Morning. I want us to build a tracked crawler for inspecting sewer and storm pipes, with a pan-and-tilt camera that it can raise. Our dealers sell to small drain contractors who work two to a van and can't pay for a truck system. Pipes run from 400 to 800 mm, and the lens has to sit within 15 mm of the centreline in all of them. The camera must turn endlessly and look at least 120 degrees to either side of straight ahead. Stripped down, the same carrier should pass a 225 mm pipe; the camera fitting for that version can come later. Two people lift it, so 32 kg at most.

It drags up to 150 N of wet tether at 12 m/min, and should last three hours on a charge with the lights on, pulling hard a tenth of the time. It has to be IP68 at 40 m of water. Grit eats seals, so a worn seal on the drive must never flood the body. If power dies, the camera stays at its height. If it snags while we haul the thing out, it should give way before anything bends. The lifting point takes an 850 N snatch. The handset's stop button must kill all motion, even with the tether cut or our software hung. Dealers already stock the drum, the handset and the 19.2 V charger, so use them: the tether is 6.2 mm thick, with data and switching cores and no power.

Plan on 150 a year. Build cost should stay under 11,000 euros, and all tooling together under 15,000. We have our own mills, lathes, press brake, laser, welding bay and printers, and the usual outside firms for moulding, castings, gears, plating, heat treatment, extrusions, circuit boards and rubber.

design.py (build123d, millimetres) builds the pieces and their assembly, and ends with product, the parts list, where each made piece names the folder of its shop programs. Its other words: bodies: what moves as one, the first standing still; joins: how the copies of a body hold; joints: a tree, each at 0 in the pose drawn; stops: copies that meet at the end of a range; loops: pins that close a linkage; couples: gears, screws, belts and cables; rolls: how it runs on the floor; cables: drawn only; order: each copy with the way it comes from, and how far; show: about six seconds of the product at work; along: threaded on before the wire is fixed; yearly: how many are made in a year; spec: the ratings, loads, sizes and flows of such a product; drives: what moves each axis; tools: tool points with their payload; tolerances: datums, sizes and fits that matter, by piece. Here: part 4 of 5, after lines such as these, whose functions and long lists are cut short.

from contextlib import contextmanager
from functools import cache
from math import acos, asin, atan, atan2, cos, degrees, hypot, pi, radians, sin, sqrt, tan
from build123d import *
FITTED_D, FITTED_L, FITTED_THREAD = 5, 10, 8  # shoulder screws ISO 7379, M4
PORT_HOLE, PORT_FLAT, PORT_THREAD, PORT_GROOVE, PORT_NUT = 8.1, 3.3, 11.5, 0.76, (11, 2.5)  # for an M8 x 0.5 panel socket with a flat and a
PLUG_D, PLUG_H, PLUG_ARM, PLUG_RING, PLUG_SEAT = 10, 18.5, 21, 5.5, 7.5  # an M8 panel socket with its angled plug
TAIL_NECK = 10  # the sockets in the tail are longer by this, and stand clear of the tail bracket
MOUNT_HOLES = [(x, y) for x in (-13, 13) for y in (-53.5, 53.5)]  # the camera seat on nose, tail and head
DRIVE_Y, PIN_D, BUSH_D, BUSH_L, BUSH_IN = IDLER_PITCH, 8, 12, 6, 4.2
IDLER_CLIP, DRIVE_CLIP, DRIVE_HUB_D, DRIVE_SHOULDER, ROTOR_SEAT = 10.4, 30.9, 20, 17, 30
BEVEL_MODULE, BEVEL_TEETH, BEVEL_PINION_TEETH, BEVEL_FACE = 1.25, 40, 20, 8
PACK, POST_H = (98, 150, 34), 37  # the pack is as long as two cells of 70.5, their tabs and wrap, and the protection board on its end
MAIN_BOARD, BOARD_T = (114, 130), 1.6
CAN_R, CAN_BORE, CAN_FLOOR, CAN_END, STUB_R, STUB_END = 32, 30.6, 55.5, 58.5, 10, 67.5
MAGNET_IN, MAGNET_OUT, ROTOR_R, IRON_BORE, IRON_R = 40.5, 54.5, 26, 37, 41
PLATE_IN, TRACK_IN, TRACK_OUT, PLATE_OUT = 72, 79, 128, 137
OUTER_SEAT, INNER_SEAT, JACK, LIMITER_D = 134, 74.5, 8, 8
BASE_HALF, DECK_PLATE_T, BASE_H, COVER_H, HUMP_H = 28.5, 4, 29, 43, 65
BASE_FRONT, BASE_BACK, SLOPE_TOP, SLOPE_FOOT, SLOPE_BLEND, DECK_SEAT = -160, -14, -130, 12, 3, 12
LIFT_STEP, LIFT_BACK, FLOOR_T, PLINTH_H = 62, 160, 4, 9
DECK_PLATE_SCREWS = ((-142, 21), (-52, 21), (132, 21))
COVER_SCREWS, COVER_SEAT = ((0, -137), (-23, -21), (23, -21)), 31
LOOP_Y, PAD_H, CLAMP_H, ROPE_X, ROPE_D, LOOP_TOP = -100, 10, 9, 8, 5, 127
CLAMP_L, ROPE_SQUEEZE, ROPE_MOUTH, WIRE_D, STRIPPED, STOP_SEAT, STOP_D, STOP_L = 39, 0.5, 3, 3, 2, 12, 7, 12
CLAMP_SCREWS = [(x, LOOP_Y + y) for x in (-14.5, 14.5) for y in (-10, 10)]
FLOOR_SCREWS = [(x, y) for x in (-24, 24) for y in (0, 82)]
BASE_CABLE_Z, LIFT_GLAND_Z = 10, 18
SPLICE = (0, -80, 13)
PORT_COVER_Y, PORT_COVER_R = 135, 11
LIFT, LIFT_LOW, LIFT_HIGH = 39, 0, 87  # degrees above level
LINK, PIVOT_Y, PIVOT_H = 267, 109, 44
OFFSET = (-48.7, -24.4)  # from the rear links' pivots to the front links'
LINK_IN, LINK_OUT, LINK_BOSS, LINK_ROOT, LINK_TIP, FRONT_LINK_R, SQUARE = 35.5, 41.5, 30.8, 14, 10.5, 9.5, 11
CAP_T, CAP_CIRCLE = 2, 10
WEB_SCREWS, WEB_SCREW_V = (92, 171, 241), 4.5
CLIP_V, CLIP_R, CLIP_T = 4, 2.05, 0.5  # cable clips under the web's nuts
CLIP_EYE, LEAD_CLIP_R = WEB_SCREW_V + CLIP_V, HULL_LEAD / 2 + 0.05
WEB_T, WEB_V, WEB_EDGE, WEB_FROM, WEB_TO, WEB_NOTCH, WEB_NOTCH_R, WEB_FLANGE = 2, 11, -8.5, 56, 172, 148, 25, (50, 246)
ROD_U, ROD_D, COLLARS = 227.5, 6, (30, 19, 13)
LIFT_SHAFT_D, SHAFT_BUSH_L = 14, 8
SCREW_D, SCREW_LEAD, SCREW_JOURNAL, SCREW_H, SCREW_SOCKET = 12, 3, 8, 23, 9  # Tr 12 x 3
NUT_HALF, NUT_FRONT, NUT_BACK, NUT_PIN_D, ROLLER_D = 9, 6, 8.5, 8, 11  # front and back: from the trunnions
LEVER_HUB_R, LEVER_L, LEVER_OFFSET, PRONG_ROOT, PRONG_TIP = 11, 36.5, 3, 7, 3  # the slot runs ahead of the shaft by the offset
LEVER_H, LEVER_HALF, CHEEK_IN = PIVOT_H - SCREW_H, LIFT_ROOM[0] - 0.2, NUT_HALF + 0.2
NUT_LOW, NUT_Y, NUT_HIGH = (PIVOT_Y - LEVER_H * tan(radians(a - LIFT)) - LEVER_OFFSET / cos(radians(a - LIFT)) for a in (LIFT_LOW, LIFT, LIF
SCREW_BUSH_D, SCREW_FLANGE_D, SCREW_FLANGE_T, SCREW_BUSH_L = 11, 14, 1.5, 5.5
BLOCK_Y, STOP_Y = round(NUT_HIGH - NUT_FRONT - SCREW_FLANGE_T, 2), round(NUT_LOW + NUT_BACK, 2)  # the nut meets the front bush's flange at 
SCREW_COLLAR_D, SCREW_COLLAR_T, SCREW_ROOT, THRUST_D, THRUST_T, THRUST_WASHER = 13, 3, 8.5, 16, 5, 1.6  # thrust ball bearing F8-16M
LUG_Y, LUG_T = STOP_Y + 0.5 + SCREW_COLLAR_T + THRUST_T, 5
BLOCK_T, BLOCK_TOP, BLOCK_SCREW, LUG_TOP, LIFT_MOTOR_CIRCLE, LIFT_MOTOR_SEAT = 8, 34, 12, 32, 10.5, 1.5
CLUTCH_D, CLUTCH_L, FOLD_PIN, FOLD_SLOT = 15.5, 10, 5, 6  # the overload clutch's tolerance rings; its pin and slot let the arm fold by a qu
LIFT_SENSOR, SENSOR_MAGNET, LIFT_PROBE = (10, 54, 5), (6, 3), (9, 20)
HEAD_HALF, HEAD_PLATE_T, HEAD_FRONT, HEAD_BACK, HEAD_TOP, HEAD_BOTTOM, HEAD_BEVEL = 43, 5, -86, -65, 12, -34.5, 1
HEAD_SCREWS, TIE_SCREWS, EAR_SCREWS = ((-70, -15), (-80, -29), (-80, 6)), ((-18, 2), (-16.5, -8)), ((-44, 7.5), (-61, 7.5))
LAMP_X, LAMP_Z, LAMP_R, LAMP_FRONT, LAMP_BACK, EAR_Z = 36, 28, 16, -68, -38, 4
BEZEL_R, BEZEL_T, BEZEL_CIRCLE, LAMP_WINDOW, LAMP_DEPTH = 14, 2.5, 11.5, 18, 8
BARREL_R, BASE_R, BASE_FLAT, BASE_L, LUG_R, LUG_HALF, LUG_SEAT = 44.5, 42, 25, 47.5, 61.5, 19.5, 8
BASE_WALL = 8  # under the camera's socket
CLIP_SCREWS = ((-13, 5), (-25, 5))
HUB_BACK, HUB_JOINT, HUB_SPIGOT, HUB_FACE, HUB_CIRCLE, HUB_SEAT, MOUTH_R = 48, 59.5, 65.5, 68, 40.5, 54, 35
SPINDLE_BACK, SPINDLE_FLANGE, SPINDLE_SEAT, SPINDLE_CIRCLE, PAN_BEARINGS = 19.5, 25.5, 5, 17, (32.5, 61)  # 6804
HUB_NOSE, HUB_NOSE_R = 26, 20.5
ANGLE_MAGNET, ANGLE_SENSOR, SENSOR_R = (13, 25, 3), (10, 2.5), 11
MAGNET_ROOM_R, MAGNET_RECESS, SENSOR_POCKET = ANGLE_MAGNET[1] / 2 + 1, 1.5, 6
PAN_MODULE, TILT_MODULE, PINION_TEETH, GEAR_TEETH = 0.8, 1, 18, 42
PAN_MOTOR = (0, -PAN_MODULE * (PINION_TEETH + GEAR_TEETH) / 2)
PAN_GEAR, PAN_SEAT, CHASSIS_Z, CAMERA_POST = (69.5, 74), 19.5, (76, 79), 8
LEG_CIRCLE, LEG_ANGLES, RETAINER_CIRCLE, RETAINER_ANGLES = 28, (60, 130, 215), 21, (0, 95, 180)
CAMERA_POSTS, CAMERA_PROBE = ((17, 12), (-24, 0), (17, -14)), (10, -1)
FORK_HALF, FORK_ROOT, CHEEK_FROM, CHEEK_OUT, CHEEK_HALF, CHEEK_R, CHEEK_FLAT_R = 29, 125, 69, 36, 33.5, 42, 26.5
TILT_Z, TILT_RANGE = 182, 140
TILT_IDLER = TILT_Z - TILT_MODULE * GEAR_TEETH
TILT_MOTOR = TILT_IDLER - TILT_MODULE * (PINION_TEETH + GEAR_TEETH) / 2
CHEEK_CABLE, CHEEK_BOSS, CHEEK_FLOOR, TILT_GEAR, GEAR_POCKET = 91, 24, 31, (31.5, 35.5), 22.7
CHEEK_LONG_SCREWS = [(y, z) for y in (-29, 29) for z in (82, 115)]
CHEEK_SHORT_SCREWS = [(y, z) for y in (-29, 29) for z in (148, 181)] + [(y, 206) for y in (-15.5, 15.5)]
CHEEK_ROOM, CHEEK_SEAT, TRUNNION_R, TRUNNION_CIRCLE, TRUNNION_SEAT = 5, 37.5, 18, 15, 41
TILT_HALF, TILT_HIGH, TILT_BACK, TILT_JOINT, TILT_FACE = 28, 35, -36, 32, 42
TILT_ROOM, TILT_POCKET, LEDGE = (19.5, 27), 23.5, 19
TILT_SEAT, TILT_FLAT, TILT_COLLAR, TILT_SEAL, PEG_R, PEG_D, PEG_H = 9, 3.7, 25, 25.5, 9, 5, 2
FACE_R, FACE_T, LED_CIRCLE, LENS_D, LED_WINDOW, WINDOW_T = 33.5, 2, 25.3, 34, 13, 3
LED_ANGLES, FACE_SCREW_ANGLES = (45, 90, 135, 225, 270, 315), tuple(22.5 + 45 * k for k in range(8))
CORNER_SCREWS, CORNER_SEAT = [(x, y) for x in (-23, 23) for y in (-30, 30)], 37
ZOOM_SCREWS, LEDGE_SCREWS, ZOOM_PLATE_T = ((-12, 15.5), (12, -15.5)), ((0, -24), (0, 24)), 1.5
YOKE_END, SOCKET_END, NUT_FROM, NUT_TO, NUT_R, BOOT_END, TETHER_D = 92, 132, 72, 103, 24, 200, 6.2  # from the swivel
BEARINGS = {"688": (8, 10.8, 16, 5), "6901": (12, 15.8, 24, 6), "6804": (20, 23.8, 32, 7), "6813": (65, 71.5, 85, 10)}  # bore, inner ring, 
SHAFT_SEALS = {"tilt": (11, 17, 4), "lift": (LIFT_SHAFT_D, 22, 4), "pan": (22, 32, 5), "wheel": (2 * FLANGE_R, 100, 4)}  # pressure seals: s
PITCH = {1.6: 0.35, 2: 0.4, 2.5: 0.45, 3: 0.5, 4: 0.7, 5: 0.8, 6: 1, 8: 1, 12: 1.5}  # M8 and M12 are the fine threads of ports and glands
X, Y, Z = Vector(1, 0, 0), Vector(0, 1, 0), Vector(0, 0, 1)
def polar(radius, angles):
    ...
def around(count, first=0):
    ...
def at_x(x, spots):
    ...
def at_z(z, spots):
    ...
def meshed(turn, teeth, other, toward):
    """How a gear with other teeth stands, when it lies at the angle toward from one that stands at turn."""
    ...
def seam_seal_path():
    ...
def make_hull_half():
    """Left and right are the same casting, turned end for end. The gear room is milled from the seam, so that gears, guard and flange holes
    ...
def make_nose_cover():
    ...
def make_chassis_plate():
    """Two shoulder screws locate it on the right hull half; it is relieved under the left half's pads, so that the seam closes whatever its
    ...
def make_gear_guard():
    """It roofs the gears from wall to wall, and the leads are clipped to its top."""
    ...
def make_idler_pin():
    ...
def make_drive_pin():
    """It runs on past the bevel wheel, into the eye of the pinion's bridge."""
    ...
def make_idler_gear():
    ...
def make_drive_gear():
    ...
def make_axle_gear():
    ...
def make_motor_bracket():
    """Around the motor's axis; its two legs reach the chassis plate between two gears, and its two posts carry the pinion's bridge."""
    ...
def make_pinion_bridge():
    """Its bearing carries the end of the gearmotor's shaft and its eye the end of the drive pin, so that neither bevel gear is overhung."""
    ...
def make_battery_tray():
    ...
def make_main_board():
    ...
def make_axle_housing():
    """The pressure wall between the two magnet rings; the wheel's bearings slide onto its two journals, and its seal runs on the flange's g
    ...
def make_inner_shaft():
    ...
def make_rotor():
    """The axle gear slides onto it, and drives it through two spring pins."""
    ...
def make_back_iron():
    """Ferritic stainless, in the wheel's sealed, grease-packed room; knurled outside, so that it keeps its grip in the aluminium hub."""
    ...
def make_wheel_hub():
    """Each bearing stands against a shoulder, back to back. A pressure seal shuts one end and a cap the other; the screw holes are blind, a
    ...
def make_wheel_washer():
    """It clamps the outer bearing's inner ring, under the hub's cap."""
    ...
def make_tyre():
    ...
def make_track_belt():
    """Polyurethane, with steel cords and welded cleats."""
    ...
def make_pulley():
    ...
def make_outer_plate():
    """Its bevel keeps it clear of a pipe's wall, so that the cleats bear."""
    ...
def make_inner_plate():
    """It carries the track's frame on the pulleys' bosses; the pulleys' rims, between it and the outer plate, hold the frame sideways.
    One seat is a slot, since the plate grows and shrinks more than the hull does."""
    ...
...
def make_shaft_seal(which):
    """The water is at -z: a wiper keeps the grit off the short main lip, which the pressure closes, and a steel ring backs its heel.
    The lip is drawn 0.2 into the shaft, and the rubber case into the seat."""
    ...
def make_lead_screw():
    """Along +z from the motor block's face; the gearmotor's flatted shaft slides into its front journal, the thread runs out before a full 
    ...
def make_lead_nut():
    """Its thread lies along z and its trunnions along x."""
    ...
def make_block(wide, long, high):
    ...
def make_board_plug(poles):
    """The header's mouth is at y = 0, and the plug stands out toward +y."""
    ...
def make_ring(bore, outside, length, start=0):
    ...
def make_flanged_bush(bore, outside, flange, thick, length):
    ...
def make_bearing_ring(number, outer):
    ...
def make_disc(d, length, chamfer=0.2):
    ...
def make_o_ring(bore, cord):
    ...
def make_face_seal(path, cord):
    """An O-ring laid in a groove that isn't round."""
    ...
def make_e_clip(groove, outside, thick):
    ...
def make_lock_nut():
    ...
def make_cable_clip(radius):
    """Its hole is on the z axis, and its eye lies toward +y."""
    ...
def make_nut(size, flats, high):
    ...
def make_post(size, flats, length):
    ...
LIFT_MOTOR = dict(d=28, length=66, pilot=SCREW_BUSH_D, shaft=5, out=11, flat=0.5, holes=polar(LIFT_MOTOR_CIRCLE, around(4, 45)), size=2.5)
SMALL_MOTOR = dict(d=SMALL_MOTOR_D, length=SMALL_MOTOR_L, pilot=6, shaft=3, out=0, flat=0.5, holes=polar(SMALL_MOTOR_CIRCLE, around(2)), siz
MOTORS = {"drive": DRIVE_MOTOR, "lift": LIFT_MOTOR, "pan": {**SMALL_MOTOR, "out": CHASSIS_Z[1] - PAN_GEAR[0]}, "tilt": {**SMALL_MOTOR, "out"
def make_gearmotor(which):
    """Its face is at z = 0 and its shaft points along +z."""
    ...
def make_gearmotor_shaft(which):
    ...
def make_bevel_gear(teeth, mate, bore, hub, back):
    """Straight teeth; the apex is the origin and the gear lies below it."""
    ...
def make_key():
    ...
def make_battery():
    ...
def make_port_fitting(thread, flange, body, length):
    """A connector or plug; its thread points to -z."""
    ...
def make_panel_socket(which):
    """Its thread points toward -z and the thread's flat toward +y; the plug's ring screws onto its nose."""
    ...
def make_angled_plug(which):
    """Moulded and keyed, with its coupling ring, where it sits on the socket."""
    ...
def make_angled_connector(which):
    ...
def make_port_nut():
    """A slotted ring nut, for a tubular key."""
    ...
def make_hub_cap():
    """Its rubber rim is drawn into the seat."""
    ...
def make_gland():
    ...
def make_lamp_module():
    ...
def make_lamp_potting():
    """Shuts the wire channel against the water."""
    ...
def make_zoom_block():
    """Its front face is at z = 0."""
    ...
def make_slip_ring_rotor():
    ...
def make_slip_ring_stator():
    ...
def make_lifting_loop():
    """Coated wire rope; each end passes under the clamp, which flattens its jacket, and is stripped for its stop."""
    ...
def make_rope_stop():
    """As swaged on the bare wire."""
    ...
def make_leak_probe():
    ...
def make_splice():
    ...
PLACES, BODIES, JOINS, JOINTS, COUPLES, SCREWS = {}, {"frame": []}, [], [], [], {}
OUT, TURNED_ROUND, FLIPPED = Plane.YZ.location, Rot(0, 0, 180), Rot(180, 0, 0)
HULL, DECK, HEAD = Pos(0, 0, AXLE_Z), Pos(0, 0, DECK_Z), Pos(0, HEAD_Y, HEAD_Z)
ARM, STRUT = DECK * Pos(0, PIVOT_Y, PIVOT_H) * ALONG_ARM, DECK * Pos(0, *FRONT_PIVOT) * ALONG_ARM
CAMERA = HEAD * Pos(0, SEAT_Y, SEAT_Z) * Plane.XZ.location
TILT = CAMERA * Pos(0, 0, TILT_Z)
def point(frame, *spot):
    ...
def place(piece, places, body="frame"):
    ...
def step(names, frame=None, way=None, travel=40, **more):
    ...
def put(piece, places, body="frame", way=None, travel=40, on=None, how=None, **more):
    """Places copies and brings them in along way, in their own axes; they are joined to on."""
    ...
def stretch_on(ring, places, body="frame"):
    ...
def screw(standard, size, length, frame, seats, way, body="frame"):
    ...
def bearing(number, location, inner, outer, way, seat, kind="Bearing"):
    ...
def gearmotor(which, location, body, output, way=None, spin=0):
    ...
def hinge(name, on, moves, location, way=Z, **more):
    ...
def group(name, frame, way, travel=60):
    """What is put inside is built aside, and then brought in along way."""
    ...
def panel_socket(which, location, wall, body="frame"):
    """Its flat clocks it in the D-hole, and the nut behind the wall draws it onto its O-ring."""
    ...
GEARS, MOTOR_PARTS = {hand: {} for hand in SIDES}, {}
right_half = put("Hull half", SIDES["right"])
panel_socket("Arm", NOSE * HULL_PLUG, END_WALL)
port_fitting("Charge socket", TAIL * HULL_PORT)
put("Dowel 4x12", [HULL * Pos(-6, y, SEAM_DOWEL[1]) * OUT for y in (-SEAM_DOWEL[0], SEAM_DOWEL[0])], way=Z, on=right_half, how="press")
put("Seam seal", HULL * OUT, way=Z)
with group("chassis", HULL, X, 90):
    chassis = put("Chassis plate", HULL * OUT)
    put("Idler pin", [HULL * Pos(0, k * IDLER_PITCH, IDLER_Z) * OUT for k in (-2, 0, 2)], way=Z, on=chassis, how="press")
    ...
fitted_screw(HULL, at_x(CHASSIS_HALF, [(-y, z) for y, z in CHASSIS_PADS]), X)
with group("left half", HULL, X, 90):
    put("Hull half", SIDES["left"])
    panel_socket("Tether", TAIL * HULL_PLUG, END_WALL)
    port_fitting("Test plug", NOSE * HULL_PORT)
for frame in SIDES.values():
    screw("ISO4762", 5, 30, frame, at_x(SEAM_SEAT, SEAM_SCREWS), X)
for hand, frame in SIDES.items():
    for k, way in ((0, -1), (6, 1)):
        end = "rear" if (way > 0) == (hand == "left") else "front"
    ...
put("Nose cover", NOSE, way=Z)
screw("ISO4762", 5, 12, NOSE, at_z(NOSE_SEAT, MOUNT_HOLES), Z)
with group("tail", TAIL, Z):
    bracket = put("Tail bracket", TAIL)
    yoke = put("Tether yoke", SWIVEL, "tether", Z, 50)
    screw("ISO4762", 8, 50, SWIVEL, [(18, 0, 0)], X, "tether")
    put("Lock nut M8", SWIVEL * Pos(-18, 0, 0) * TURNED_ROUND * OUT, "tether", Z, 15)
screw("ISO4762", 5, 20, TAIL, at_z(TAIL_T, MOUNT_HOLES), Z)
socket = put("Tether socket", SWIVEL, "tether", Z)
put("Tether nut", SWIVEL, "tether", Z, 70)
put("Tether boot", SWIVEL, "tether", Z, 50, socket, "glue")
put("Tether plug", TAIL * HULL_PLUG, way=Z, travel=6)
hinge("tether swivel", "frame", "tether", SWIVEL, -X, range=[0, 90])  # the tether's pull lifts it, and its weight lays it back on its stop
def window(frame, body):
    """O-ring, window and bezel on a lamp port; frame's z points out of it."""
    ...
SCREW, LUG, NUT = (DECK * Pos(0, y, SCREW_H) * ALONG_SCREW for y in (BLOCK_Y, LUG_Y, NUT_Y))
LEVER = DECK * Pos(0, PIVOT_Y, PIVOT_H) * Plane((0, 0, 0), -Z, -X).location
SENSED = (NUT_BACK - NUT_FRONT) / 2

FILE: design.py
with group("lift drive", DECK, Z):
    housing = put("Lift housing", DECK)
    for turn in (Pos(), FLIPPED):
        put("Shaft bush", ARM * turn * Pos(0, 0, BASE_HALF - SHAFT_SEALS["lift"][2] - 0.2 - SHAFT_BUSH_L), way=Z, travel=20, on=housing, how="press")
    with group("lever", LEVER, X, 70):
        lever = put("Lift lever", LEVER, "arm")
        clutch = [put("Tolerance ring", LEVER * turn * Pos(0, 0, LEVER_HALF - CLUTCH_L), "arm", Z, 15, lever, "press") for turn in (Pos(), FLIPPED)]
    lift_shaft = put("Lift shaft", ARM, "arm", Z, 85)
    JOINS += [[ring, lift_shaft, "press"] for ring in clutch]
    put("Spring pin 5x16", ARM * Pos(0, -LEVER_HUB_R, 0) * Rot(-90, 0, 0), "arm", -Z, 50, lift_shaft, "press")
    for turn in (Pos(), FLIPPED):
        put("Lift shaft seal", ARM * turn * Pos(0, 0, BASE_HALF) * FLIPPED, way=-Z, travel=25, on=housing, how="press")
    put("Lift seal", DECK * Pos(0, 0, FLOOR_T + 0.775), way=-Z, travel=10)
    with group("screw drive", DECK, -Z, 45):
        floor = put("Lift floor", DECK)
        put("Lift sensor", DECK * Pos(0, (NUT_LOW + NUT_HIGH) / 2 + SENSED, FLOOR_T), way=Z, on=floor, how="glue")
        put("Leak probe", DECK * Pos(*LIFT_PROBE, FLOOR_T), way=Z, on=floor, how="glue")
        put("Screw bush", LUG * Pos(0, 0, LUG_T), way=Z, travel=15, on=floor, how="press")
        step(place("Thrust bearing race", LUG * Pos(0, 0, -THRUST_WASHER)) + place("Thrust bearing cage", LUG * Pos(0, 0, -THRUST_T), "lift screw"), DECK, Z, 30)
        with group("lead screw", SCREW, -Z, 90):
            lead_screw, lead_nut = place("Lead screw", SCREW, "lift screw") + place("Lead nut", NUT, "lift nut")
            step([lead_screw, lead_nut])
            put("Lift magnet", NUT * Pos(0, -NUT_HALF, SENSED) * Plane.XZ.location, "lift nut", Z, 15, lead_nut, "glue")
        shoulder = LUG * Pos(0, 0, LUG_T + SCREW_FLANGE_T + 0.05)
        put("Washer M6", shoulder, "lift screw", Z, 15)
        put("Thin nut M6", shoulder * Pos(0, 0, 1.6), "lift screw", Z, 15)
        with group("lift motor", SCREW, -Z, 30):
            block = put("Motor block", SCREW)
            high_stop = put("Screw bush", SCREW, way=Z, travel=15, on=block, how="press")
            MOTOR_PARTS["lift"] = gearmotor("lift", SCREW * Pos(0, 0, -BLOCK_T), "frame", "lift screw", -Z)
            screw("ISO4762", 2.5, 12, SCREW, at_z(-LIFT_MOTOR_SEAT, LIFT_MOTOR["holes"]), Z)
        screw("ISO4762", 4, 30, DECK, [(x, BLOCK_Y - BLOCK_T / 2, BLOCK_TOP) for x in (-BLOCK_SCREW, BLOCK_SCREW)], Z)
        for turn in (Pos(), TURNED_ROUND):
            put("Nut roller", NUT * turn * OUT, "lift nut", Z, 15)
    screw("ISO10642", 3, 10, DECK, at_z(0, FLOOR_SCREWS), -Z)
    put("Cable gland", DECK * Pos(0, BASE_BACK, LIFT_GLAND_Z) * Plane.XZ.location, way=Z, travel=15)
    for way in (-1, 1):
        port = DECK * Pos(way * BASE_HALF, PORT_COVER_Y, PIVOT_H) * Rot(0, 0, 90 - 90 * way) * OUT
        put("O-ring 5x1.5", port * Pos(0, 0, -0.575), way=Z)
        put("Port cover", port, way=Z)
        screw("ISO7045", 3, 6, port, at_z(CAP_T, polar(7.5, around(3, 90))), Z)
screw("ISO4762", 5, 20, DECK, at_z(DECK_SEAT, LIFT_SCREWS["middle"] + LIFT_SCREWS["end"]), Z)
base = put("Arm base", DECK, path=[[0, 0, 4.5], [0, -30, 0], [0, 0, 70]])
screw("ISO4762", 5, 20, DECK, at_z(DECK_SEAT, BASE_SCREWS["middle"] + BASE_SCREWS["end"]), Z)
put("Harness splice", DECK * Pos(SPLICE) * Pos(0, 0, -8), way=Z, on=base, how="glue")
put("Deck cover", DECK, way=Z)
screw("ISO4762", 4, 8, DECK, at_z(COVER_SEAT, COVER_SCREWS), Z)
LOOP = DECK * Pos(0, LOOP_Y, COVER_H + PAD_H)
put("Loop pad", LOOP * Pos(0, 0, -PAD_H), way=Z)
with group("lifting loop", LOOP, Z):
    loop = put("Lifting loop", LOOP)
    for way in (-1, 1):
        put("Rope stop", LOOP * Pos(way * ROPE_X, -way * STOP_SEAT, ROPE_D / 2) * Rot(way * 90, 0, 0), way=Z, travel=STOP_L + 2, on=loop, how="crimp")
clamp = place("Rope clamp", LOOP)
step(clamp, path=[[0, 0, 20], [60, 0, 0]])
screw("ISO7045", 3, 25, DECK, at_z(COVER_H + PAD_H + CLAMP_H, CLAMP_SCREWS), Z)
for way in (-1, 1):
    plate = place("Deck plate", DECK * Pos(way * (BASE_HALF + DECK_PLATE_T / 2) - DECK_PLATE_T / 2, 0, 0) * OUT)
    step(plate, DECK, way * X, 20)
    screw("ISO7045", 3, 8, DECK, at_x(way * (BASE_HALF + DECK_PLATE_T), DECK_PLATE_SCREWS), way * X)

# ---- links
for turn, hand in ((Pos(), "right"), (FLIPPED, "left")):
    with group(f"{hand} rear link", ARM * turn, Z, 20):
        link = put("Rear link", ARM * turn, "arm")
        put("Pivot bush", ARM * turn * Pos(LINK, 0, LINK_IN), "arm", Z, 15, link, "press")
        put("Pivot pin", ARM * turn * Pos(LINK, 0, 0), "head", -Z, 15)
    put("Shaft cap", ARM * turn * Pos(0, 0, LINK_OUT), "arm", Z, 15)
    screw("ISO7045", 4, 10, ARM * turn, [(0, 0, LINK_OUT + CAP_T)], Z, "arm")
    screw("ISO7045", 3, 8, ARM * turn, at_z(LINK_OUT + CAP_T, polar(CAP_CIRCLE, around(4))), Z, "arm")
put("Web", ARM, "arm", Y, 40)
for way in (-1, 1):
    screw("ISO7045", 3, 12, ARM, [(u, -WEB_SCREW_V, way * LINK_OUT) for u in WEB_SCREWS], way * Z, "arm")
    inner = [ARM * Pos(u, -WEB_SCREW_V, way * (LINK_IN - WEB_T)) * Rot(0, 90 + 90 * way, 0) for u in WEB_SCREWS]
    put("Cable clip", inner[:2], "arm", Z, 8)
    put("Nut M3", [seat * Pos(0, 0, 2 * CLIP_T) for seat in inner[:2]] + inner[2:], "arm", Z, 8)
for turn, hand in ((Pos(), "right"), (FLIPPED, "left")):
    put("Pivot sleeve", STRUT * turn, way=Z, travel=15)
    with group(f"{hand} front link", STRUT * turn, Z, 15):
        link = put("Front link", STRUT * turn, "struts")
        put("Pivot bush", [STRUT * turn * Pos(u, 0, LINK_IN) for u in (0, LINK)], "struts", Z, 15, link, "press")
        put("Pivot pin", STRUT * turn * Pos(LINK, 0, 0), "head", -Z, 15)
    put("Large washer M4", STRUT * turn * Pos(0, 0, LINK_OUT + 0.2), way=Z, travel=10)
    screw("ISO7045", 4, 20, STRUT * turn, [(0, 0, LINK_OUT + 1.2)], Z)
with group("cross rod", STRUT, -Y, 25):
    put("Cross rod", STRUT * Pos(ROD_U, 0, 0), "struts")
    for z in COLLARS[::-1]:
        put("Rod collar", STRUT * Pos(ROD_U, 0, z), "struts", Z, 30)
    screw("ISO4026", 2, 3, STRUT, [(ROD_U, ROD_D / 2 + 3, z) for z in COLLARS], Y, "struts")
for turn in (Pos(), FLIPPED):
    put("Large washer M4", STRUT * turn * Pos(ROD_U, 0, LINK_OUT), "struts", Z, 10)
    screw("ISO7045", 4, 16, STRUT * turn, [(ROD_U, 0, LINK_OUT + 1)], Z, "struts")

# ---- head and lamps
for way in (-1, 1):
    step(place("Head plate", HEAD * Pos(way * (HEAD_HALF + HEAD_PLATE_T / 2) - HEAD_PLATE_T / 2, 0, 0) * OUT, "head"), HEAD, way * X, 20)
    screw("ISO7045", 4, 12, HEAD, at_x(way * (HEAD_HALF + HEAD_PLATE_T), [(0, 0), OFFSET]), way * X, "head")
put("Head tie", HEAD, "head", Z)
put("Head block", HEAD, "head", -Y, 70)
for way in (-1, 1):
    screw("ISO7045", 4, 12, HEAD, at_x(way * (HEAD_HALF + HEAD_PLATE_T), HEAD_SCREWS + TIE_SCREWS), way * X, "head")
LAMPS = [HEAD * Pos(x, LAMP_FRONT, LAMP_Z) * Plane.XZ.location for x in (-LAMP_X, LAMP_X)]
with group("lamps", HEAD, Z, 30):
    bar = put("Lamp bar", HEAD, "head")
    for lamp in LAMPS:
        put("Lamp module", lamp * Pos(0, 0, -LAMP_DEPTH), "head", Z, 15, bar, "glue")
        window(lamp, "head")
    put("Cable gland", HEAD * Pos(0, LAMP_BACK, LAMP_Z - 1) * TURNED_ROUND * Plane.XZ.location, "head", Z, 15)
    put("Lamp potting", HEAD, "head", on=bar, how="glue", in_place="poured")
for way in (-1, 1):
    screw("ISO7045", 3, 16, HEAD, at_x(way * (LAMP_X + LAMP_R), EAR_SCREWS), way * X, "head")

# ---- camera: the fork is finished first; its leads hang out of the barrel's mouth, and are plugged before the pan unit closes it
ACROSS = [TILT * OUT, TILT * TURNED_ROUND * OUT]
tilt_turn = meshed(0, GEAR_TEETH, GEAR_TEETH, -90)
with group("camera", CAMERA, Z, 30):
    barrel = put("Barrel", CAMERA, "barrel")
    with group("tilt head", TILT, Z, 90):
        tilt_housing = put("Tilt housing", TILT, "tilt head")
        for across in ACROSS:
            put("Tilt bush", across, "tilt head", Z, 15, tilt_housing, "press")
        put("O-ring 9x1.5", ACROSS[0] * Pos(0, 0, TILT_POCKET - 0.575), "tilt head", Z, 15)
        put("Tilt shaft", ACROSS[0], "tilt head", Z, 20, tilt_housing, "press")
        put("Trunnion", ACROSS[1], "barrel", Z, 15)
        with group("zoom block", TILT, Z, 70):
            put("Zoom plate", TILT * Pos(0, 0, LEDGE), "tilt head")
            put("Zoom block", TILT * Pos(0, 0, LEDGE), "tilt head", -Z, 25)
            screw("ISO7045", 2, 5, TILT, at_z(LEDGE + ZOOM_PLATE_T, ZOOM_SCREWS), Z, "tilt head")
        screw("ISO7045", 2, 5, TILT, at_z(LEDGE + ZOOM_PLATE_T, LEDGE_SCREWS), Z, "tilt head")
        put("Tilt seal", TILT * Pos(0, 0, TILT_JOINT - 0.575), "tilt head", Z, 15)
        put("LED board", TILT * Pos(0, 0, TILT_JOINT), "tilt head", Z, 15)
        put("Tilt bezel", TILT, "tilt head", Z, 15)
        screw("ISO7045", 3, 10, TILT, at_z(CORNER_SEAT, CORNER_SCREWS), Z, "tilt head")
        pane = TILT * Pos(0, 0, TILT_FACE - FACE_T - WINDOW_T)
        put("O-ring 32x1", pane * Pos(0, 0, -0.4), "tilt head", Z, 15)
        put("O-ring 11x1", [pane * Pos(x, y, -0.4) for x, y in polar(LED_CIRCLE, LED_ANGLES)], "tilt head", Z, 15)
        put("Lens window", pane, "tilt head", Z, 15)
        put("LED window", [pane * Pos(x, y) for x, y in polar(LED_CIRCLE, LED_ANGLES)], "tilt head", Z, 15)
        put("Face plate", TILT * Pos(0, 0, TILT_FACE - FACE_T), "tilt head", Z, 15)
        screw("ISO1207", 1.6, 4, TILT, at_z(TILT_FACE - 1, polar(LED_CIRCLE, FACE_SCREW_ANGLES)), Z, "tilt head")
    screw("ISO7045", 3, 16, ACROSS[1], at_z(TRUNNION_SEAT, TRUNNION_SCREWS), Z, "barrel")
    tilt_axis, idler_axis = CAMERA * Pos(0, 0, TILT_MOTOR) * OUT, CAMERA * Pos(0, 0, TILT_IDLER) * OUT
    with group("drive cheek", CAMERA, X, 60):
        cheek = put("Drive cheek", CAMERA, "barrel")
        put("O-ring 20x1.5", tilt_axis * Pos(0, 0, FORK_HALF - 1), "barrel", -Z, 10)
        put("O-ring 10x1.5", CAMERA * Pos(FORK_HALF - 1, 0, CHEEK_CABLE) * OUT, "barrel", -Z, 10)
        put("Tilt shaft seal", ACROSS[0] * Pos(0, 0, TILT_SEAL), "barrel", -Z, 15, cheek, "press")
        put("Cable bush", CAMERA * Pos(CHEEK_BOSS, 0, CHEEK_CABLE) * OUT, "barrel", -Z, 15, cheek, "glue")
        spin = meshed(tilt_turn, GEAR_TEETH, PINION_TEETH, -90)
        MOTOR_PARTS["tilt"] = gearmotor("tilt", tilt_axis * Pos(0, 0, CHEEK_BOSS), "barrel", "tilt motor", -Z, spin)
        screw("ISO7045", 2, 8, tilt_axis, at_z(CHEEK_BOSS + 4, SMALL_MOTOR["holes"]), Z, "barrel")
        tilt_pinion = put("Tilt pinion", tilt_axis * Rot(0, 0, spin), "tilt motor", Z, 15, MOTOR_PARTS["tilt"][1], "glue")
    tilt_gear = put("Tilt gear", ACROSS[0], "tilt head", Z, 15)
    tilt_idler = put("Tilt idler", idler_axis * Rot(0, 0, tilt_turn), "tilt idler", Z, 15)
    put("Cheek seal", CAMERA * Pos(CHEEK_OUT - 0.575, 0, 0) * OUT, "barrel", Z, 15)
    put("Angle magnet", idler_axis * Pos(0, 0, TILT_GEAR[1]), "tilt idler", Z, 15, tilt_idler, "press")
    with group("cheek cover", CAMERA, X, 15):
        cover = put("Cheek cover", CAMERA, "barrel")
        put("Angle sensor", idler_axis * Pos(SENSOR_R, 0, CHEEK_OUT + SENSOR_POCKET - ANGLE_SENSOR[1]), "barrel", -Z, 15, cover, "glue")
    screw("ISO7045", 3, 12, CAMERA, at_x(CHEEK_SEAT, CHEEK_LONG_SCREWS), X, "barrel")
    screw("ISO7045", 3, 8, CAMERA, at_x(CHEEK_SEAT, CHEEK_SHORT_SCREWS), X, "barrel")
    with group("pan unit", CAMERA, -Z, 70):
        hub = put("Pan hub", CAMERA, "barrel")
        bearing("6804", CAMERA * Pos(0, 0, PAN_BEARINGS[0]), "head", "barrel", Z, hub)
        put("Inner bearing spacer", CAMERA, "head", Z)
        put("Outer bearing spacer", CAMERA, "barrel", Z)
        bearing("6804", CAMERA * Pos(0, 0, PAN_BEARINGS[1]), "head", "barrel", Z, hub)
        put("Bearing plate", CAMERA * Pos(0, 0, HUB_FACE), "barrel", Z)
        screw("ISO7045", 2.5, 6, CAMERA, at_z(HUB_FACE + 1, polar(RETAINER_CIRCLE, RETAINER_ANGLES)), Z, "barrel")
        put("Pan shaft seal", CAMERA * Pos(0, 0, HUB_NOSE), "barrel", -Z, 15, hub, "press")
        spindle = put("Pan spindle", CAMERA, "head", -Z, 55)
        pan_gear = put("Pan gear", CAMERA, "head", Z, 15, spindle, "press")
        slip_ring = place("Slip ring stator", CAMERA, "head") + place("Slip ring rotor", CAMERA, "barrel")
        step(slip_ring, CAMERA, Z, 35)
        put("Angle magnet", CAMERA * Pos(0, 0, PAN_GEAR[1]), "head", Z, 15, spindle, "glue")
        with group("pan drive", CAMERA, Z, 25):
            frame_plate = put("Camera chassis", CAMERA, "barrel")
            put("Angle sensor", CAMERA * Pos(-SENSOR_R, 0, CHASSIS_Z[1]), "barrel", Z, 15, frame_plate, "glue")
            put("Leak probe", CAMERA * Pos(*CAMERA_PROBE, CHASSIS_Z[1]), "barrel", Z, 15, frame_plate, "glue")
            pan_axis, spin = CAMERA * Pos(*PAN_MOTOR, 0), meshed(0, GEAR_TEETH, PINION_TEETH, -90)
            MOTOR_PARTS["pan"] = gearmotor("pan", pan_axis * Pos(0, 0, CHASSIS_Z[1]) * FLIPPED, "barrel", "pan motor", -Z, -spin)
            screw("ISO7045", 2, 6, pan_axis, at_z(CHASSIS_Z[0], SMALL_MOTOR["holes"]), -Z, "barrel")
            pan_pinion = put("Pan pinion", pan_axis * Rot(0, 0, spin), "pan motor", -Z, 15, MOTOR_PARTS["pan"][1], "glue")
        screw("ISO4762", 3, 20, CAMERA, at_z(CHASSIS_Z[1], polar(LEG_CIRCLE, LEG_ANGLES)), Z, "barrel")
        JOINS += [[slip_ring[0], spindle, "glue"], [slip_ring[1], frame_plate, "glue"]]
        put("Camera post", [CAMERA * Pos(x, y, CHASSIS_Z[1]) for x, y in CAMERA_POSTS], "barrel", Z, 10)
        CAMERA_BOARD = CAMERA * Pos(0, 0, CHASSIS_Z[1] + CAMERA_POST)
        put("Camera board", CAMERA_BOARD, "barrel", Z, 40)
        screw("ISO7045", 2.5, 14, CAMERA_BOARD, at_z(BOARD_T, CAMERA_POSTS), Z, "barrel")
        stretch_on("O-ring 66.5x2", CAMERA * Pos(0, 0, HUB_JOINT + 2.8), "barrel")
    screw("ISO4762", 3, 10, CAMERA, at_z(HUB_SEAT, HUB_SCREWS), -Z, "barrel")
    with group("camera base", CAMERA, -Z, 35):
        put("Camera base", CAMERA, "head")
        put("O-ring 23x1.5", CAMERA * Pos(0, 0, SPINDLE_BACK - 0.575), "head", Z, 15)
        panel_socket("Camera", CAMERA * Rot(0, 180, 0), BASE_WALL, "head")
    screw("ISO4762", 3, 20, CAMERA, at_z(SPINDLE_SEAT, SPINDLE_SCREWS), -Z, "head")
    for way in (-1, 1):
        step(place("Camera clip", CAMERA * Pos(way * (BASE_FLAT + 0.75) - 0.75, 0, 0) * OUT, "head"), CAMERA, way * X, 25)
        screw("ISO7045", 2.5, 6, CAMERA, at_x(way * (BASE_FLAT + 1.5), CLIP_SCREWS), way * X, "head")
screw("ISO4762", 5, 16, CAMERA, at_z(LUG_SEAT, MOUNT_HOLES), Z, "head")

# The controller reads the lift from the nut's position sensor, and slows it before the nut's stops. It reads the motor's current too, and backs the arm off
# when that rises over what the arm's weight needs at its angle, as at the pipe's crown; the lever's clutch holds the torque to the drive's peak at any angle
lift_range, nut_range = [LIFT_LOW - LIFT, LIFT_HIGH - LIFT], [round(NUT_Y - y, 2) for y in (NUT_LOW, NUT_HIGH)]
hinge("lift", "frame", "arm", ARM, range=lift_range)
hinge("front links", "frame", "struts", STRUT, range=lift_range)
hinge("head level", "arm", "head", HEAD, X, range=lift_range)
hinge("lift screw", "frame", "lift screw", SCREW)
JOINTS.append({"name": "lift nut", "type": "slide", "on": "frame", "moves": "lift nut", "at": point(NUT, 0, 0, 0), "axis": [0, -1, 0], "range": nut_range})
hinge("pan", "head", "barrel", CAMERA * Pos(0, 0, PAN_BEARINGS[1]))
hinge("pan motor", "barrel", "pan motor", pan_axis * Pos(0, 0, PAN_GEAR[1]))
hinge("tilt", "barrel", "tilt head", ACROSS[0], range=[-TILT_RANGE, TILT_RANGE])
hinge("tilt idler", "barrel", "tilt idler", idler_axis * Pos(0, 0, TILT_GEAR[0]))
hinge("tilt motor", "barrel", "tilt motor", tilt_axis * Pos(0, 0, TILT_GEAR[0]))
COUPLES += [{"follows": "lift screw", "drive": "lift nut", "ratio": 360 / SCREW_LEAD, "between": [lead_screw, lead_nut], "unit": True},
            {"follows": "pan motor", "drive": "pan", "ratio": GEAR_TEETH / PINION_TEETH, "between": [pan_pinion, pan_gear]},
            {"follows": "tilt idler", "drive": "tilt", "ratio": -1, "between": [tilt_idler, tilt_gear]},
            {"follows": "tilt motor", "drive": "tilt idler", "ratio": -GEAR_TEETH / PINION_TEETH, "between": [tilt_pinion, tilt_idler]}]


def copies(piece, shape):
    return [location * shape for location in PLACES[piece]]


def screws(name):
    return copies(name, make_screw(*SCREWS[name]))


if __name__ == "__main__":
    assembly = Compound(children=[
        *copies("Hull half", make_hull_half()),  # Hull half
        *copies("Chassis plate", make_chassis_plate()),  # Chassis plate
        *copies("Gear guard", make_gear_guard()),  # Gear guard
        *copies("Idler pin", make_idler_pin()),  # Idler pin
        *copies("Drive pin", make_drive_pin()),  # Drive pin
        *copies("Idler gear", make_idler_gear()),  # Idler gear
        *copies("Drive gear", make_drive_gear()),  # Drive gear
        *copies("Motor bracket", make_motor_bracket()),  # Motor bracket
        *copies("Pinion bridge", make_pinion_bridge()),  # Pinion bridge
        *copies("Battery tray", make_battery_tray()),  # Battery tray
        *copies("Main board", make_main_board()),  # Main board
        *copies("Axle housing", make_axle_housing()),  # Axle housing
        *copies("Rotor", make_rotor()),  # Rotor
        *copies("Inner shaft", make_inner_shaft()),  # Inner shaft
        *copies("Axle gear", make_axle_gear()),  # Axle gear
        *copies("Wheel hub", make_wheel_hub()),  # Wheel hub
        *copies("Back iron", make_back_iron()),  # Back iron
        *copies("Tyre", make_tyre()),  # Tyre
        *copies("Wheel washer", make_wheel_washer()),  # Wheel washer
        *copies("Inner plate", make_inner_plate()),  # Inner plate
        *copies("Spacer", make_spacer()),  # Spacer
        *copies("Top shoe", make_top_shoe()),  # Top shoe
        *copies("Skid", make_skid()),  # Skid
        *copies("Pulley", make_pulley()),  # Pulley
        *copies("Outer plate", make_outer_plate()),  # Outer plate
        *copies("Nose cover", make_nose_cover()),  # Nose cover
        *copies("Tail bracket", make_tail_bracket()),  # Tail bracket
        *copies("Tether yoke", make_tether_yoke()),  # Tether yoke
        *copies("Tether socket", make_tether_socket()),  # Tether socket
        *copies("Tether nut", make_tether_nut()),  # Tether nut
        *copies("Tether boot", make_tether_boot()),  # Tether boot
        *copies("Lift housing", make_lift_housing()),  # Lift housing
        *copies("Lift lever", make_lift_lever()),  # Lift lever
        *copies("Lift shaft", make_lift_shaft()),  # Lift shaft
        *copies("Lift floor", make_lift_floor()),  # Lift floor
        *copies("Motor block", make_motor_block()),  # Motor block
        *copies("Nut roller", make_nut_roller()),  # Nut roller
        *copies("Port cover", make_port_cover()),  # Port cover
        *copies("Arm base", make_arm_base()),  # Arm base
        *copies("Deck cover", make_deck_cover()),  # Deck cover
        *copies("Loop pad", make_loop_pad()),  # Loop pad
        *copies("Rope clamp", make_rope_clamp()),  # Rope clamp
        *copies("Deck plate", make_deck_plate()),  # Deck plate
        *copies("Lamp bezel", make_lamp_bezel()),  # Lamp bezel
        *copies("Rear link", make_rear_link()),  # Rear link
        *copies("Pivot pin", make_pivot_pin()),  # Pivot pin
        *copies("Shaft cap", make_shaft_cap()),  # Shaft cap
        *copies("Web", make_web()),  # Web
        *copies("Pivot sleeve", make_pivot_sleeve()),  # Pivot sleeve
        *copies("Front link", make_front_link()),  # Front link
        *copies("Cross rod", make_cross_rod()),  # Cross rod
        *copies("Rod collar", make_rod_collar()),  # Rod collar
        *copies("Head plate", make_head_plate()),  # Head plate
        *copies("Head tie", make_head_tie()),  # Head tie
        *copies("Head block", make_head_block()),  # Head block
        *copies("Lamp bar", make_lamp_bar()),  # Lamp bar
        *copies("Barrel", make_barrel()),  # Barrel
        *copies("Pan hub", make_pan_hub()),  # Pan hub
        *copies("Inner bearing spacer", make_inner_bearing_spacer()),  # Inner bearing spacer
        *copies("Outer bearing spacer", make_outer_bearing_spacer()),  # Outer bearing spacer
        *copies("Bearing plate", make_bearing_plate()),  # Bearing plate
        *copies("Pan spindle", make_pan_spindle()),  # Pan spindle
        *copies("Pan gear", make_pan_gear()),  # Pan gear
        *copies("Camera chassis", make_camera_chassis()),  # Camera chassis
        *copies("Pan pinion", make_pan_pinion()),  # Pan pinion
        *copies("Camera board", make_camera_board()),  # Camera board
        *copies("Camera base", make_camera_base()),  # Camera base
        *copies("Camera clip", make_camera_clip()),  # Camera clip
        *copies("Tilt housing", make_tilt_housing()),  # Tilt housing
        *copies("Tilt bush", make_tilt_bush()),  # Tilt bush
        *copies("Tilt shaft", make_tilt_shaft()),  # Tilt shaft
        *copies("Trunnion", make_trunnion()),  # Trunnion
        *copies("Zoom plate", make_zoom_plate()),  # Zoom plate
        *copies("LED board", make_led_board()),  # LED board
        *copies("Tilt bezel", make_tilt_bezel()),  # Tilt bezel
        *copies("Face plate", make_face_plate()),  # Face plate
        *copies("Drive cheek", make_drive_cheek()),  # Drive cheek
        *copies("Tilt pinion", make_tilt_pinion()),  # Tilt pinion
        *copies("Tilt gear", make_tilt_gear()),  # Tilt gear
        *copies("Tilt idler", make_tilt_idler()),  # Tilt idler
        *copies("Cheek cover", make_cheek_cover()),  # Cheek cover
        *copies("Angle magnet", make_ring(*ANGLE_MAGNET)),  # Angle magnet
        *copies("Angle sensor", make_disc(*ANGLE_SENSOR)),  # Angle sensor

        *copies("Arm connector", make_angled_connector("Arm")),  # Arm connector
        *copies("Battery", make_battery()),  # Battery
        *copies("Bearing 6804 inner ring", make_bearing_ring("6804", outer=False)),  # Bearing 6804 inner ring
        *copies("Bearing 6804 outer ring", make_bearing_ring("6804", outer=True)),  # Bearing 6804 outer ring
        *copies("Bearing 688 inner ring", make_bearing_ring("688", outer=False)),  # Bearing 688 inner ring
        *copies("Bearing 688 outer ring", make_bearing_ring("688", outer=True)),  # Bearing 688 outer ring
        *copies("Bearing 6901 inner ring", make_bearing_ring("6901", outer=False)),  # Bearing 6901 inner ring
        *copies("Bearing 6901 outer ring", make_bearing_ring("6901", outer=True)),  # Bearing 6901 outer ring
        *copies("Bevel pinion", make_bevel_gear(BEVEL_PINION_TEETH, BEVEL_TEETH, 8, 18, 35.5)),  # Bevel pinion
        *copies("Bevel wheel", make_bevel_gear(BEVEL_TEETH, BEVEL_PINION_TEETH, DRIVE_HUB_D, 32, 24)),  # Bevel wheel
        *copies("Board plug 2", make_board_plug(2)),  # Board plug 2
        *copies("Board plug 6", make_board_plug(6)),  # Board plug 6
        *copies("Board plug 8", make_board_plug(8)),  # Board plug 8
        *copies("Board plug 12", make_board_plug(12)),  # Board plug 12
        *copies("Board post", make_post(3, 5.5, POST_H)),  # Board post
        *copies("Cable bush", make_ring(4, 6, CHEEK_FLOOR - CHEEK_BOSS)),  # Cable bush
        *copies("Cable clip", make_cable_clip(CLIP_R)),  # Cable clip
        *copies("Cable gland", make_gland()),  # Cable gland
        *copies("Camera connector", make_angled_connector("Camera")),  # Camera connector
        *copies("Camera post", make_ring(2.7, 5, CAMERA_POST)),  # Camera post
        *copies("Charge socket", make_port_fitting(8, 13, 12, 12 + TAIL_NECK)),  # Charge socket
        *copies("Cheek seal", make_face_seal(cheek_seal_path, 1.5)),  # Cheek seal
        *copies("Dowel 4x12", make_disc(4, 12, 0.4)),  # Dowel 4x12
        *copies("Drive gearmotor shaft", make_gearmotor_shaft("drive")),  # Drive gearmotor shaft
        *copies("Drive gearmotor", make_gearmotor("drive")),  # Drive gearmotor
        *copies("E-clip 6", make_e_clip(6, 12, 0.7)),  # E-clip 6
        *copies("E-clip 9", make_e_clip(9, 18.5, 1.1)),  # E-clip 9
        *copies("Gear bush", make_ring(PIN_D, BUSH_D, BUSH_L)),  # Gear bush
        *copies("Harness splice", make_splice()),  # Harness splice
        *copies("Hub cap", make_hub_cap()),  # Hub cap
        *copies("Inner limiter", make_ring(6.4, LIMITER_D - 0.1, TRACK_IN - INNER_SEAT)),  # Inner limiter
        *copies("Inner magnet ring", make_ring(2 * ROTOR_R, 2 * CAN_BORE - 1.2, MAGNET_OUT - MAGNET_IN, MAGNET_IN)),  # Inner magnet ring
        *copies("Key", make_key()),  # Key
        *copies("LED window", make_disc(LED_WINDOW, WINDOW_T)),  # LED window
        *copies("Lamp module", make_lamp_module()),  # Lamp module
        *copies("Lamp potting", make_lamp_potting()),  # Lamp potting
        *copies("Lamp window", make_disc(LAMP_WINDOW, WINDOW_T)),  # Lamp window
        *copies("Large washer M4", make_ring(4.3, 12, 1)),  # Large washer M4
        *copies("Lead clip", make_cable_clip(LEAD_CLIP_R)),  # Lead clip
        *copies("Lead nut", make_lead_nut()),  # Lead nut
        *copies("Lead screw", make_lead_screw()),  # Lead screw
        *copies("Leak probe", make_leak_probe()),  # Leak probe
        *copies("Lens window", make_disc(LENS_D, WINDOW_T)),  # Lens window
        *copies("Lift gearmotor shaft", make_gearmotor_shaft("lift")),  # Lift gearmotor shaft
        *copies("Lift gearmotor", make_gearmotor("lift")),  # Lift gearmotor
        *copies("Lift magnet", make_disc(*SENSOR_MAGNET)),  # Lift magnet
        *copies("Lift seal", make_face_seal(lift_seal_path, 2)),  # Lift seal
        *copies("Lift sensor", make_block(*LIFT_SENSOR)),  # Lift sensor
        *copies("Lift shaft seal", make_shaft_seal("lift")),  # Lift shaft seal
        *copies("Lifting loop", make_lifting_loop()),  # Lifting loop
        *copies("Lock nut M8", make_lock_nut()),  # Lock nut M8
        *copies("Nut M3", make_nut(3, 5.5, 2.4)),  # Nut M3
        *copies("O-ring 10x1.5", make_o_ring(10, 1.5)),  # O-ring 10x1.5
        *copies("O-ring 11x1", make_o_ring(11, 1)),  # O-ring 11x1
        *copies("O-ring 15x1.5", make_o_ring(15, 1.5)),  # O-ring 15x1.5
        *copies("O-ring 20x1.5", make_o_ring(20, 1.5)),  # O-ring 20x1.5
        *copies("O-ring 23x1.5", make_o_ring(23, 1.5)),  # O-ring 23x1.5
        *copies("O-ring 32x1", make_o_ring(32, 1)),  # O-ring 32x1
        *copies("O-ring 5x1.5", make_o_ring(5, 1.5)),  # O-ring 5x1.5
        *copies("O-ring 64x2", make_o_ring(64, 2)),  # O-ring 64x2
        *copies("O-ring 66.5x2", make_o_ring(66.5, 2)),  # O-ring 66.5x2
        *copies("O-ring 9.5x1.5", make_o_ring(9.5, 1.5)),  # O-ring 9.5x1.5
        *copies("O-ring 9x1", make_o_ring(9, 1)),  # O-ring 9x1
        *copies("O-ring 9x1.5", make_o_ring(9, 1.5)),  # O-ring 9x1.5
        *copies("Outer limiter", make_ring(6.4, LIMITER_D - 0.1, OUTER_SEAT - TRACK_OUT)),  # Outer limiter
        *copies("Outer magnet ring", make_ring(2 * CAN_R + 1.6, 2 * IRON_BORE, MAGNET_OUT - MAGNET_IN, MAGNET_IN)),  # Outer magnet ring
        *copies("Pan gearmotor shaft", make_gearmotor_shaft("pan")),  # Pan gearmotor shaft
        *copies("Pan gearmotor", make_gearmotor("pan")),  # Pan gearmotor
        *copies("Pan shaft seal", make_shaft_seal("pan")),  # Pan shaft seal
        *copies("Pivot bush", make_ring(8.04, 10, 6)),  # Pivot bush
        *copies("Port nut", make_port_nut()),  # Port nut
        *copies("Rope stop", make_rope_stop()),  # Rope stop
        *copies("Screw bush", make_flanged_bush(SCREW_JOURNAL, SCREW_BUSH_D, SCREW_FLANGE_D, SCREW_FLANGE_T, SCREW_BUSH_L)),  # Screw bush
        *copies("Seam seal", make_face_seal(seam_seal_path, 2)),  # Seam seal
        *copies("Shaft bush", make_ring(LIFT_SHAFT_D + 0.04, LIFT_SHAFT_D + 2, SHAFT_BUSH_L)),  # Shaft bush
        *copies("Shoulder screw", make_shoulder_screw()),  # Shoulder screw
        *copies("Slip ring rotor", make_slip_ring_rotor()),  # Slip ring rotor
        *copies("Slip ring stator", make_slip_ring_stator()),  # Slip ring stator
        *copies("Spring pin 3x14", make_ring(1.8, 3, 14)),  # Spring pin 3x14
        *copies("Spring pin 5x16", make_ring(3, FOLD_PIN, 16)),  # Spring pin 5x16
        *copies("Test plug", make_port_fitting(8, 13, 8, 5)),  # Test plug
        *copies("Tether connector", make_panel_socket("Tether")),  # Tether connector
        *copies("Tether plug", make_angled_plug("Tether")),  # Tether plug
        *copies("Thin nut M6", make_nut(6, 10, 3.2)),  # Thin nut M6
        *copies("Thrust bearing cage", make_ring(SCREW_JOURNAL, THRUST_D, THRUST_T - THRUST_WASHER)),  # Thrust bearing cage
        *copies("Thrust bearing race", make_ring(SCREW_JOURNAL + 0.2, THRUST_D, THRUST_WASHER)),  # Thrust bearing race
        *copies("Tilt gearmotor shaft", make_gearmotor_shaft("tilt")),  # Tilt gearmotor shaft
        *copies("Tilt gearmotor", make_gearmotor("tilt")),  # Tilt gearmotor
        *copies("Tilt seal", make_face_seal(tilt_seal_path, 1.5)),  # Tilt seal
        *copies("Tilt shaft seal", make_shaft_seal("tilt")),  # Tilt shaft seal
        *copies("Tolerance ring", make_ring(LIFT_SHAFT_D - 0.08, CLUTCH_D + 0.04, CLUTCH_L)),  # Tolerance ring
        *copies("Track belt", make_track_belt()),  # Track belt
        *copies("Washer M6", make_ring(6.4, 12, 1.6)),  # Washer M6
        *copies("Wheel bearing 6804 inner ring", make_bearing_ring("6804", outer=False)),  # Wheel bearing 6804 inner ring
        *copies("Wheel bearing 6804 outer ring", make_bearing_ring("6804", outer=True)),  # Wheel bearing 6804 outer ring
        *copies("Wheel bearing 6813 inner ring", make_bearing_ring("6813", outer=False)),  # Wheel bearing 6813 inner ring
        *copies("Wheel bearing 6813 outer ring", make_bearing_ring("6813", outer=True)),  # Wheel bearing 6813 outer ring
        *copies("Wheel shaft seal", make_shaft_seal("wheel")),  # Wheel shaft seal
        *copies("Zoom block", make_zoom_block()),  # Zoom block
        *screws("Button screw M6x16"),  # Button screw M6x16
        *screws("Cap screw M2.5x12"),  # Cap screw M2.5x12
        *screws("Cap screw M3x10"),  # Cap screw M3x10
        *screws("Cap screw M3x20"),  # Cap screw M3x20
        *screws("Cap screw M4x10"),  # Cap screw M4x10
        *screws("Cap screw M4x30"),  # Cap screw M4x30
        *screws("Cap screw M4x8"),  # Cap screw M4x8
        *screws("Cap screw M5x12"),  # Cap screw M5x12
        *screws("Cap screw M5x16"),  # Cap screw M5x16
        *screws("Cap screw M5x20"),  # Cap screw M5x20
        *screws("Cap screw M5x30"),  # Cap screw M5x30
        *screws("Cap screw M6x20"),  # Cap screw M6x20
        *screws("Cap screw M8x50"),  # Cap screw M8x50
        *screws("Countersunk screw M3x10"),  # Countersunk screw M3x10
        *screws("Countersunk screw M4x10"),  # Countersunk screw M4x10
        *screws("Countersunk screw M5x12"),  # Countersunk screw M5x12
        *screws("Pan screw M2.5x14"),  # Pan screw M2.5x14
        *screws("Pan screw M2.5x6"),  # Pan screw M2.5x6
        *screws("Pan screw M2x5"),  # Pan screw M2x5
        *screws("Pan screw M2x6"),  # Pan screw M2x6
        *screws("Pan screw M2x8"),  # Pan screw M2x8
        *screws("Pan screw M3x10"),  # Pan screw M3x10
        *screws("Pan screw M3x12"),  # Pan screw M3x12
        *screws("Pan screw M3x16"),  # Pan screw M3x16
        *screws("Pan screw M3x25"),  # Pan screw M3x25
        *screws("Pan screw M3x6"),  # Pan screw M3x6
        *screws("Pan screw M3x8"),  # Pan screw M3x8
        *screws("Pan screw M4x10"),  # Pan screw M4x10
        *screws("Pan screw M4x12"),  # Pan screw M4x12
        *screws("Pan screw M4x16"),  # Pan screw M4x16
        *screws("Pan screw M4x20"),  # Pan screw M4x20
        *screws("Set screw M2x3"),  # Set screw M2x3
        *screws("Set screw M4x20"),  # Set screw M4x20
        *screws("Set screw M4x5"),  # Set screw M4x5
        *screws("Slotted screw M1.6x4"),  # Slotted screw M1.6x4
    ])

CAST, ANODISED, ALUMINIUM = ("aluminium A356", "black paint"), ("aluminium 6061-T6", "black anodised"), ("aluminium 6061-T6", "aluminium")
SHEET, BLACK_SHEET, STAINLESS = ("aluminium 5052-H32", "aluminium"), ("aluminium 5052-H32", "black anodised"), ("stainless steel 316", "stainless steel")
GEAR_STEEL, SHAFT_STEEL, SOFT_STEEL = ("case-hardening steel 16MnCr5", "steel"), ("alloy steel 42CrMo4", "steel"), ("free-cutting steel 11SMnPb30", "zinc steel")
ACETAL, POLYETHYLENE, RUBBER = ("acetal (POM)", "black plastic"), ("HDPE", "black plastic"), ("rubber NBR", "black rubber")
BRASS = ("brass C360", "brass")
MADE = [
    (CAST, ["Hull half"]),
    (ANODISED, ["Nose cover", "Wheel hub", "Arm base", "Deck cover", "Loop pad", "Rope clamp", "Lift housing", "Lift floor", "Shaft cap", "Port cover", "Deck plate",
                "Rear link", "Front link", "Head plate", "Head tie", "Head block", "Lamp bar", "Camera base", "Pan hub", "Barrel", "Drive cheek", "Cheek cover", "Tilt housing", "Tilt bezel",
                "Face plate", "Tail bracket", "Tether yoke", "Tether nut"]),
    (("aluminium 7075-T6", "aluminium"), ["Chassis plate"]),
    (ALUMINIUM, ["Motor bracket", "Pinion bridge", "Motor block", "Camera chassis"]),
    (GEAR_STEEL, ["Idler gear", "Drive gear", "Axle gear"]),
    (SHAFT_STEEL, ["Idler pin", "Drive pin", "Lift lever", "Nut roller"]),
    (SOFT_STEEL, ["Rotor"]),
    (("stainless steel 430", "stainless steel"), ["Back iron"]),
    (STAINLESS, ["Axle housing", "Inner shaft", "Wheel washer", "Spacer", "Lift shaft", "Cross rod", "Rod collar", "Pivot pin", "Pivot sleeve", "Lamp bezel", "Pan spindle", "Trunnion",
                "Tilt shaft", "Tether socket", "Camera clip", "Bearing plate", "Zoom plate", "Inner bearing spacer", "Outer bearing spacer"]),
    (ACETAL, ["Pulley", "Tilt idler", "Tilt bush"]),
    (POLYETHYLENE, ["Outer plate", "Inner plate", "Top shoe", "Skid"]),
    (BRASS, ["Pan gear", "Pan pinion", "Tilt pinion", "Tilt gear"]),
    (RUBBER, ["Tyre", "Tether boot"]),
    (SHEET, ["Battery tray"]),
    (BLACK_SHEET, ["Web"]),
    (("FR4", "green plastic"), ["Main board", "Camera board"]),
    (("FR4", "black plastic"), ["LED board"]),
    (SHEET, ["Gear guard"]),
]


def bought(name, material, finish, grams=None, **more):
    return {"bought": name, "material": material, "finish": finish, **({"grams": grams} if grams else {}), **more}


def thread(male, d, start, end, pitch=None):
    return {"male": male, "d": d, "pitch": pitch or PITCH[d], "from": list(start), "to": list(end)}


def motor(which, name, grams, shaft_grams):
    m = MOTORS[which]
    holes = [thread(False, m["size"], (x, y, 0), (x, y, -2.5 * m["size"])) for x, y in m["holes"]]
    return {f"{which.capitalize()} gearmotor": bought(name, "steel", "steel", grams, threads=holes), f"{which.capitalize()} gearmotor shaft": bought(name, "steel", "steel", shaft_grams)}


def port(name, grams):
    return bought(name, "stainless steel 316", "stainless steel", grams, threads=[thread(True, 8, (0, 0, 0), (0, 0, -7))])


def connector(poles, grams, build, *threads):
    name = f"panel socket M8, {poles} poles 1.5 A, IP68, with a flat on its M8 x 0.5 thread, an O-ring groove, leads and {build}"
    return bought(name, "stainless steel 316", "black plastic", grams, threads=[thread(True, 8, (0, 0, 0), (0, 0, -PORT_THREAD), 0.5), *threads])


def face_seal(path, cord):
    return bought(f"O-ring NBR {round(path().outer_wire().length / pi - cord)} x {cord}", "rubber NBR", "black rubber")


TETHER_COUPLING = [(0, 0, TAIL_NECK + PLUG_SEAT - z) for z in (PLUG_RING - 1.5, 0)]
LEAD_SCREW = "lead screw Tr 12 x 3 with thrust collar, machined ends and bronze trunnion nut, greased"
PIECES = {name: {"folder": name.lower().replace(" ", "_"), "material": material, "finish": finish} for (material, finish), names in MADE for name in names}
PIECES["Tether yoke"]["threads"] = [{"male": True, "d": 42, "pitch": 1.5, "from": [0, 0, NUT_FROM], "to": [0, 0, YOKE_END]}]
PIECES["Tether nut"]["threads"] = [{"male": False, "d": 42, "pitch": 1.5, "from": [0, 0, NUT_FROM], "to": [0, 0, YOKE_END + 1]}]
PIECES |= {name: {"bought": f"{standard} M{size}x{length}", "finish": "stainless steel"} for name, (standard, size, length) in SCREWS.items()}
PIECES |= {name: {"bought": "ORING " + name.split()[1], "material": "rubber NBR", "finish": "black rubber"} for name in PLACES if name.startswith("O-ring")}
PIECES |= {name: {"bought": "BEARING " + name.split()[1]} for name in PLACES if name.startswith("Bearing") and name.endswith("ring")}
PIECES |= {
    **motor("drive", "DC motor 19.2 V 42 W with planetary gearhead 36 mm 89:1 and long shaft, 4.75 N m at 62 rpm", 400, 15),
    **motor("lift", "DC motor 19.2 V 12 W with planetary gearhead 28 mm 100:1, 1.3 N m at 61 rpm", 195, 3),
    **motor("pan", "DC motor 19.2 V 1 W with spur gearhead 16 mm 690:1 and slip clutch, 0.32 N m at 12 rpm", 36, 1),
    **motor("tilt", "DC motor 19.2 V 1 W with spur gearhead 16 mm 690:1, slip clutch and long shaft, 0.32 N m at 12 rpm", 36, 1),
    **{f"Wheel bearing {number} {ring} ring": bought(f"sealed stainless ball bearing S{number}-2RS, {bore} x {outside} x {width}", "stainless steel 440C", "stainless steel", grams)
       for number, grams in (("6813", 62), ("6804", 9)) for bore, _, outside, width in [BEARINGS[number]] for ring in ("inner", "outer")},
    **{f"{which.capitalize()} shaft seal": bought(f"rotary pressure seal {shaft} x {seat} x {width}, rated 10 bar, NBR, with wiper, support ring and stainless spring", "rubber NBR", "black rubber")
       for which, (shaft, seat, width) in SHAFT_SEALS.items()},
    **{f"Board plug {poles}": bought(f"right-angled header Micro-Fit 3.0, {poles} poles 5 A, with its plug", "PA6", "black plastic", 1 + poles / 4) for poles in (2, 6, 8, 12)},  # header and plug are one solid
    "Lead screw": bought(LEAD_SCREW, "steel C45", "steel", threads=[thread(True, 6, *[(0, 0, LUG_Y - BLOCK_Y + LUG_T + SCREW_FLANGE_T + z) for z in (0.05, 5.45)])]),
    "Lead nut": bought(LEAD_SCREW, "phosphor bronze", "bronze"),
    "Shoulder screw": bought("shoulder screw ISO 7379 5 x 10, M4", "alloy steel 42CrMo4", "blackened steel", threads=[thread(True, 4, (0, 0, -FITTED_L), (0, 0, -FITTED_L - FITTED_THREAD))]),
    "Thin nut M6": {"bought": "ISO4035 M6"}, "Lift magnet": {"bought": "MAGNET 6x3"},
    **{f"Thrust bearing {part}": bought("thrust ball bearing F8-16M, 8 x 16 x 5, static load 3.5 kN", "bearing steel 100Cr6", "steel", 2) for part in ("cage", "race")},
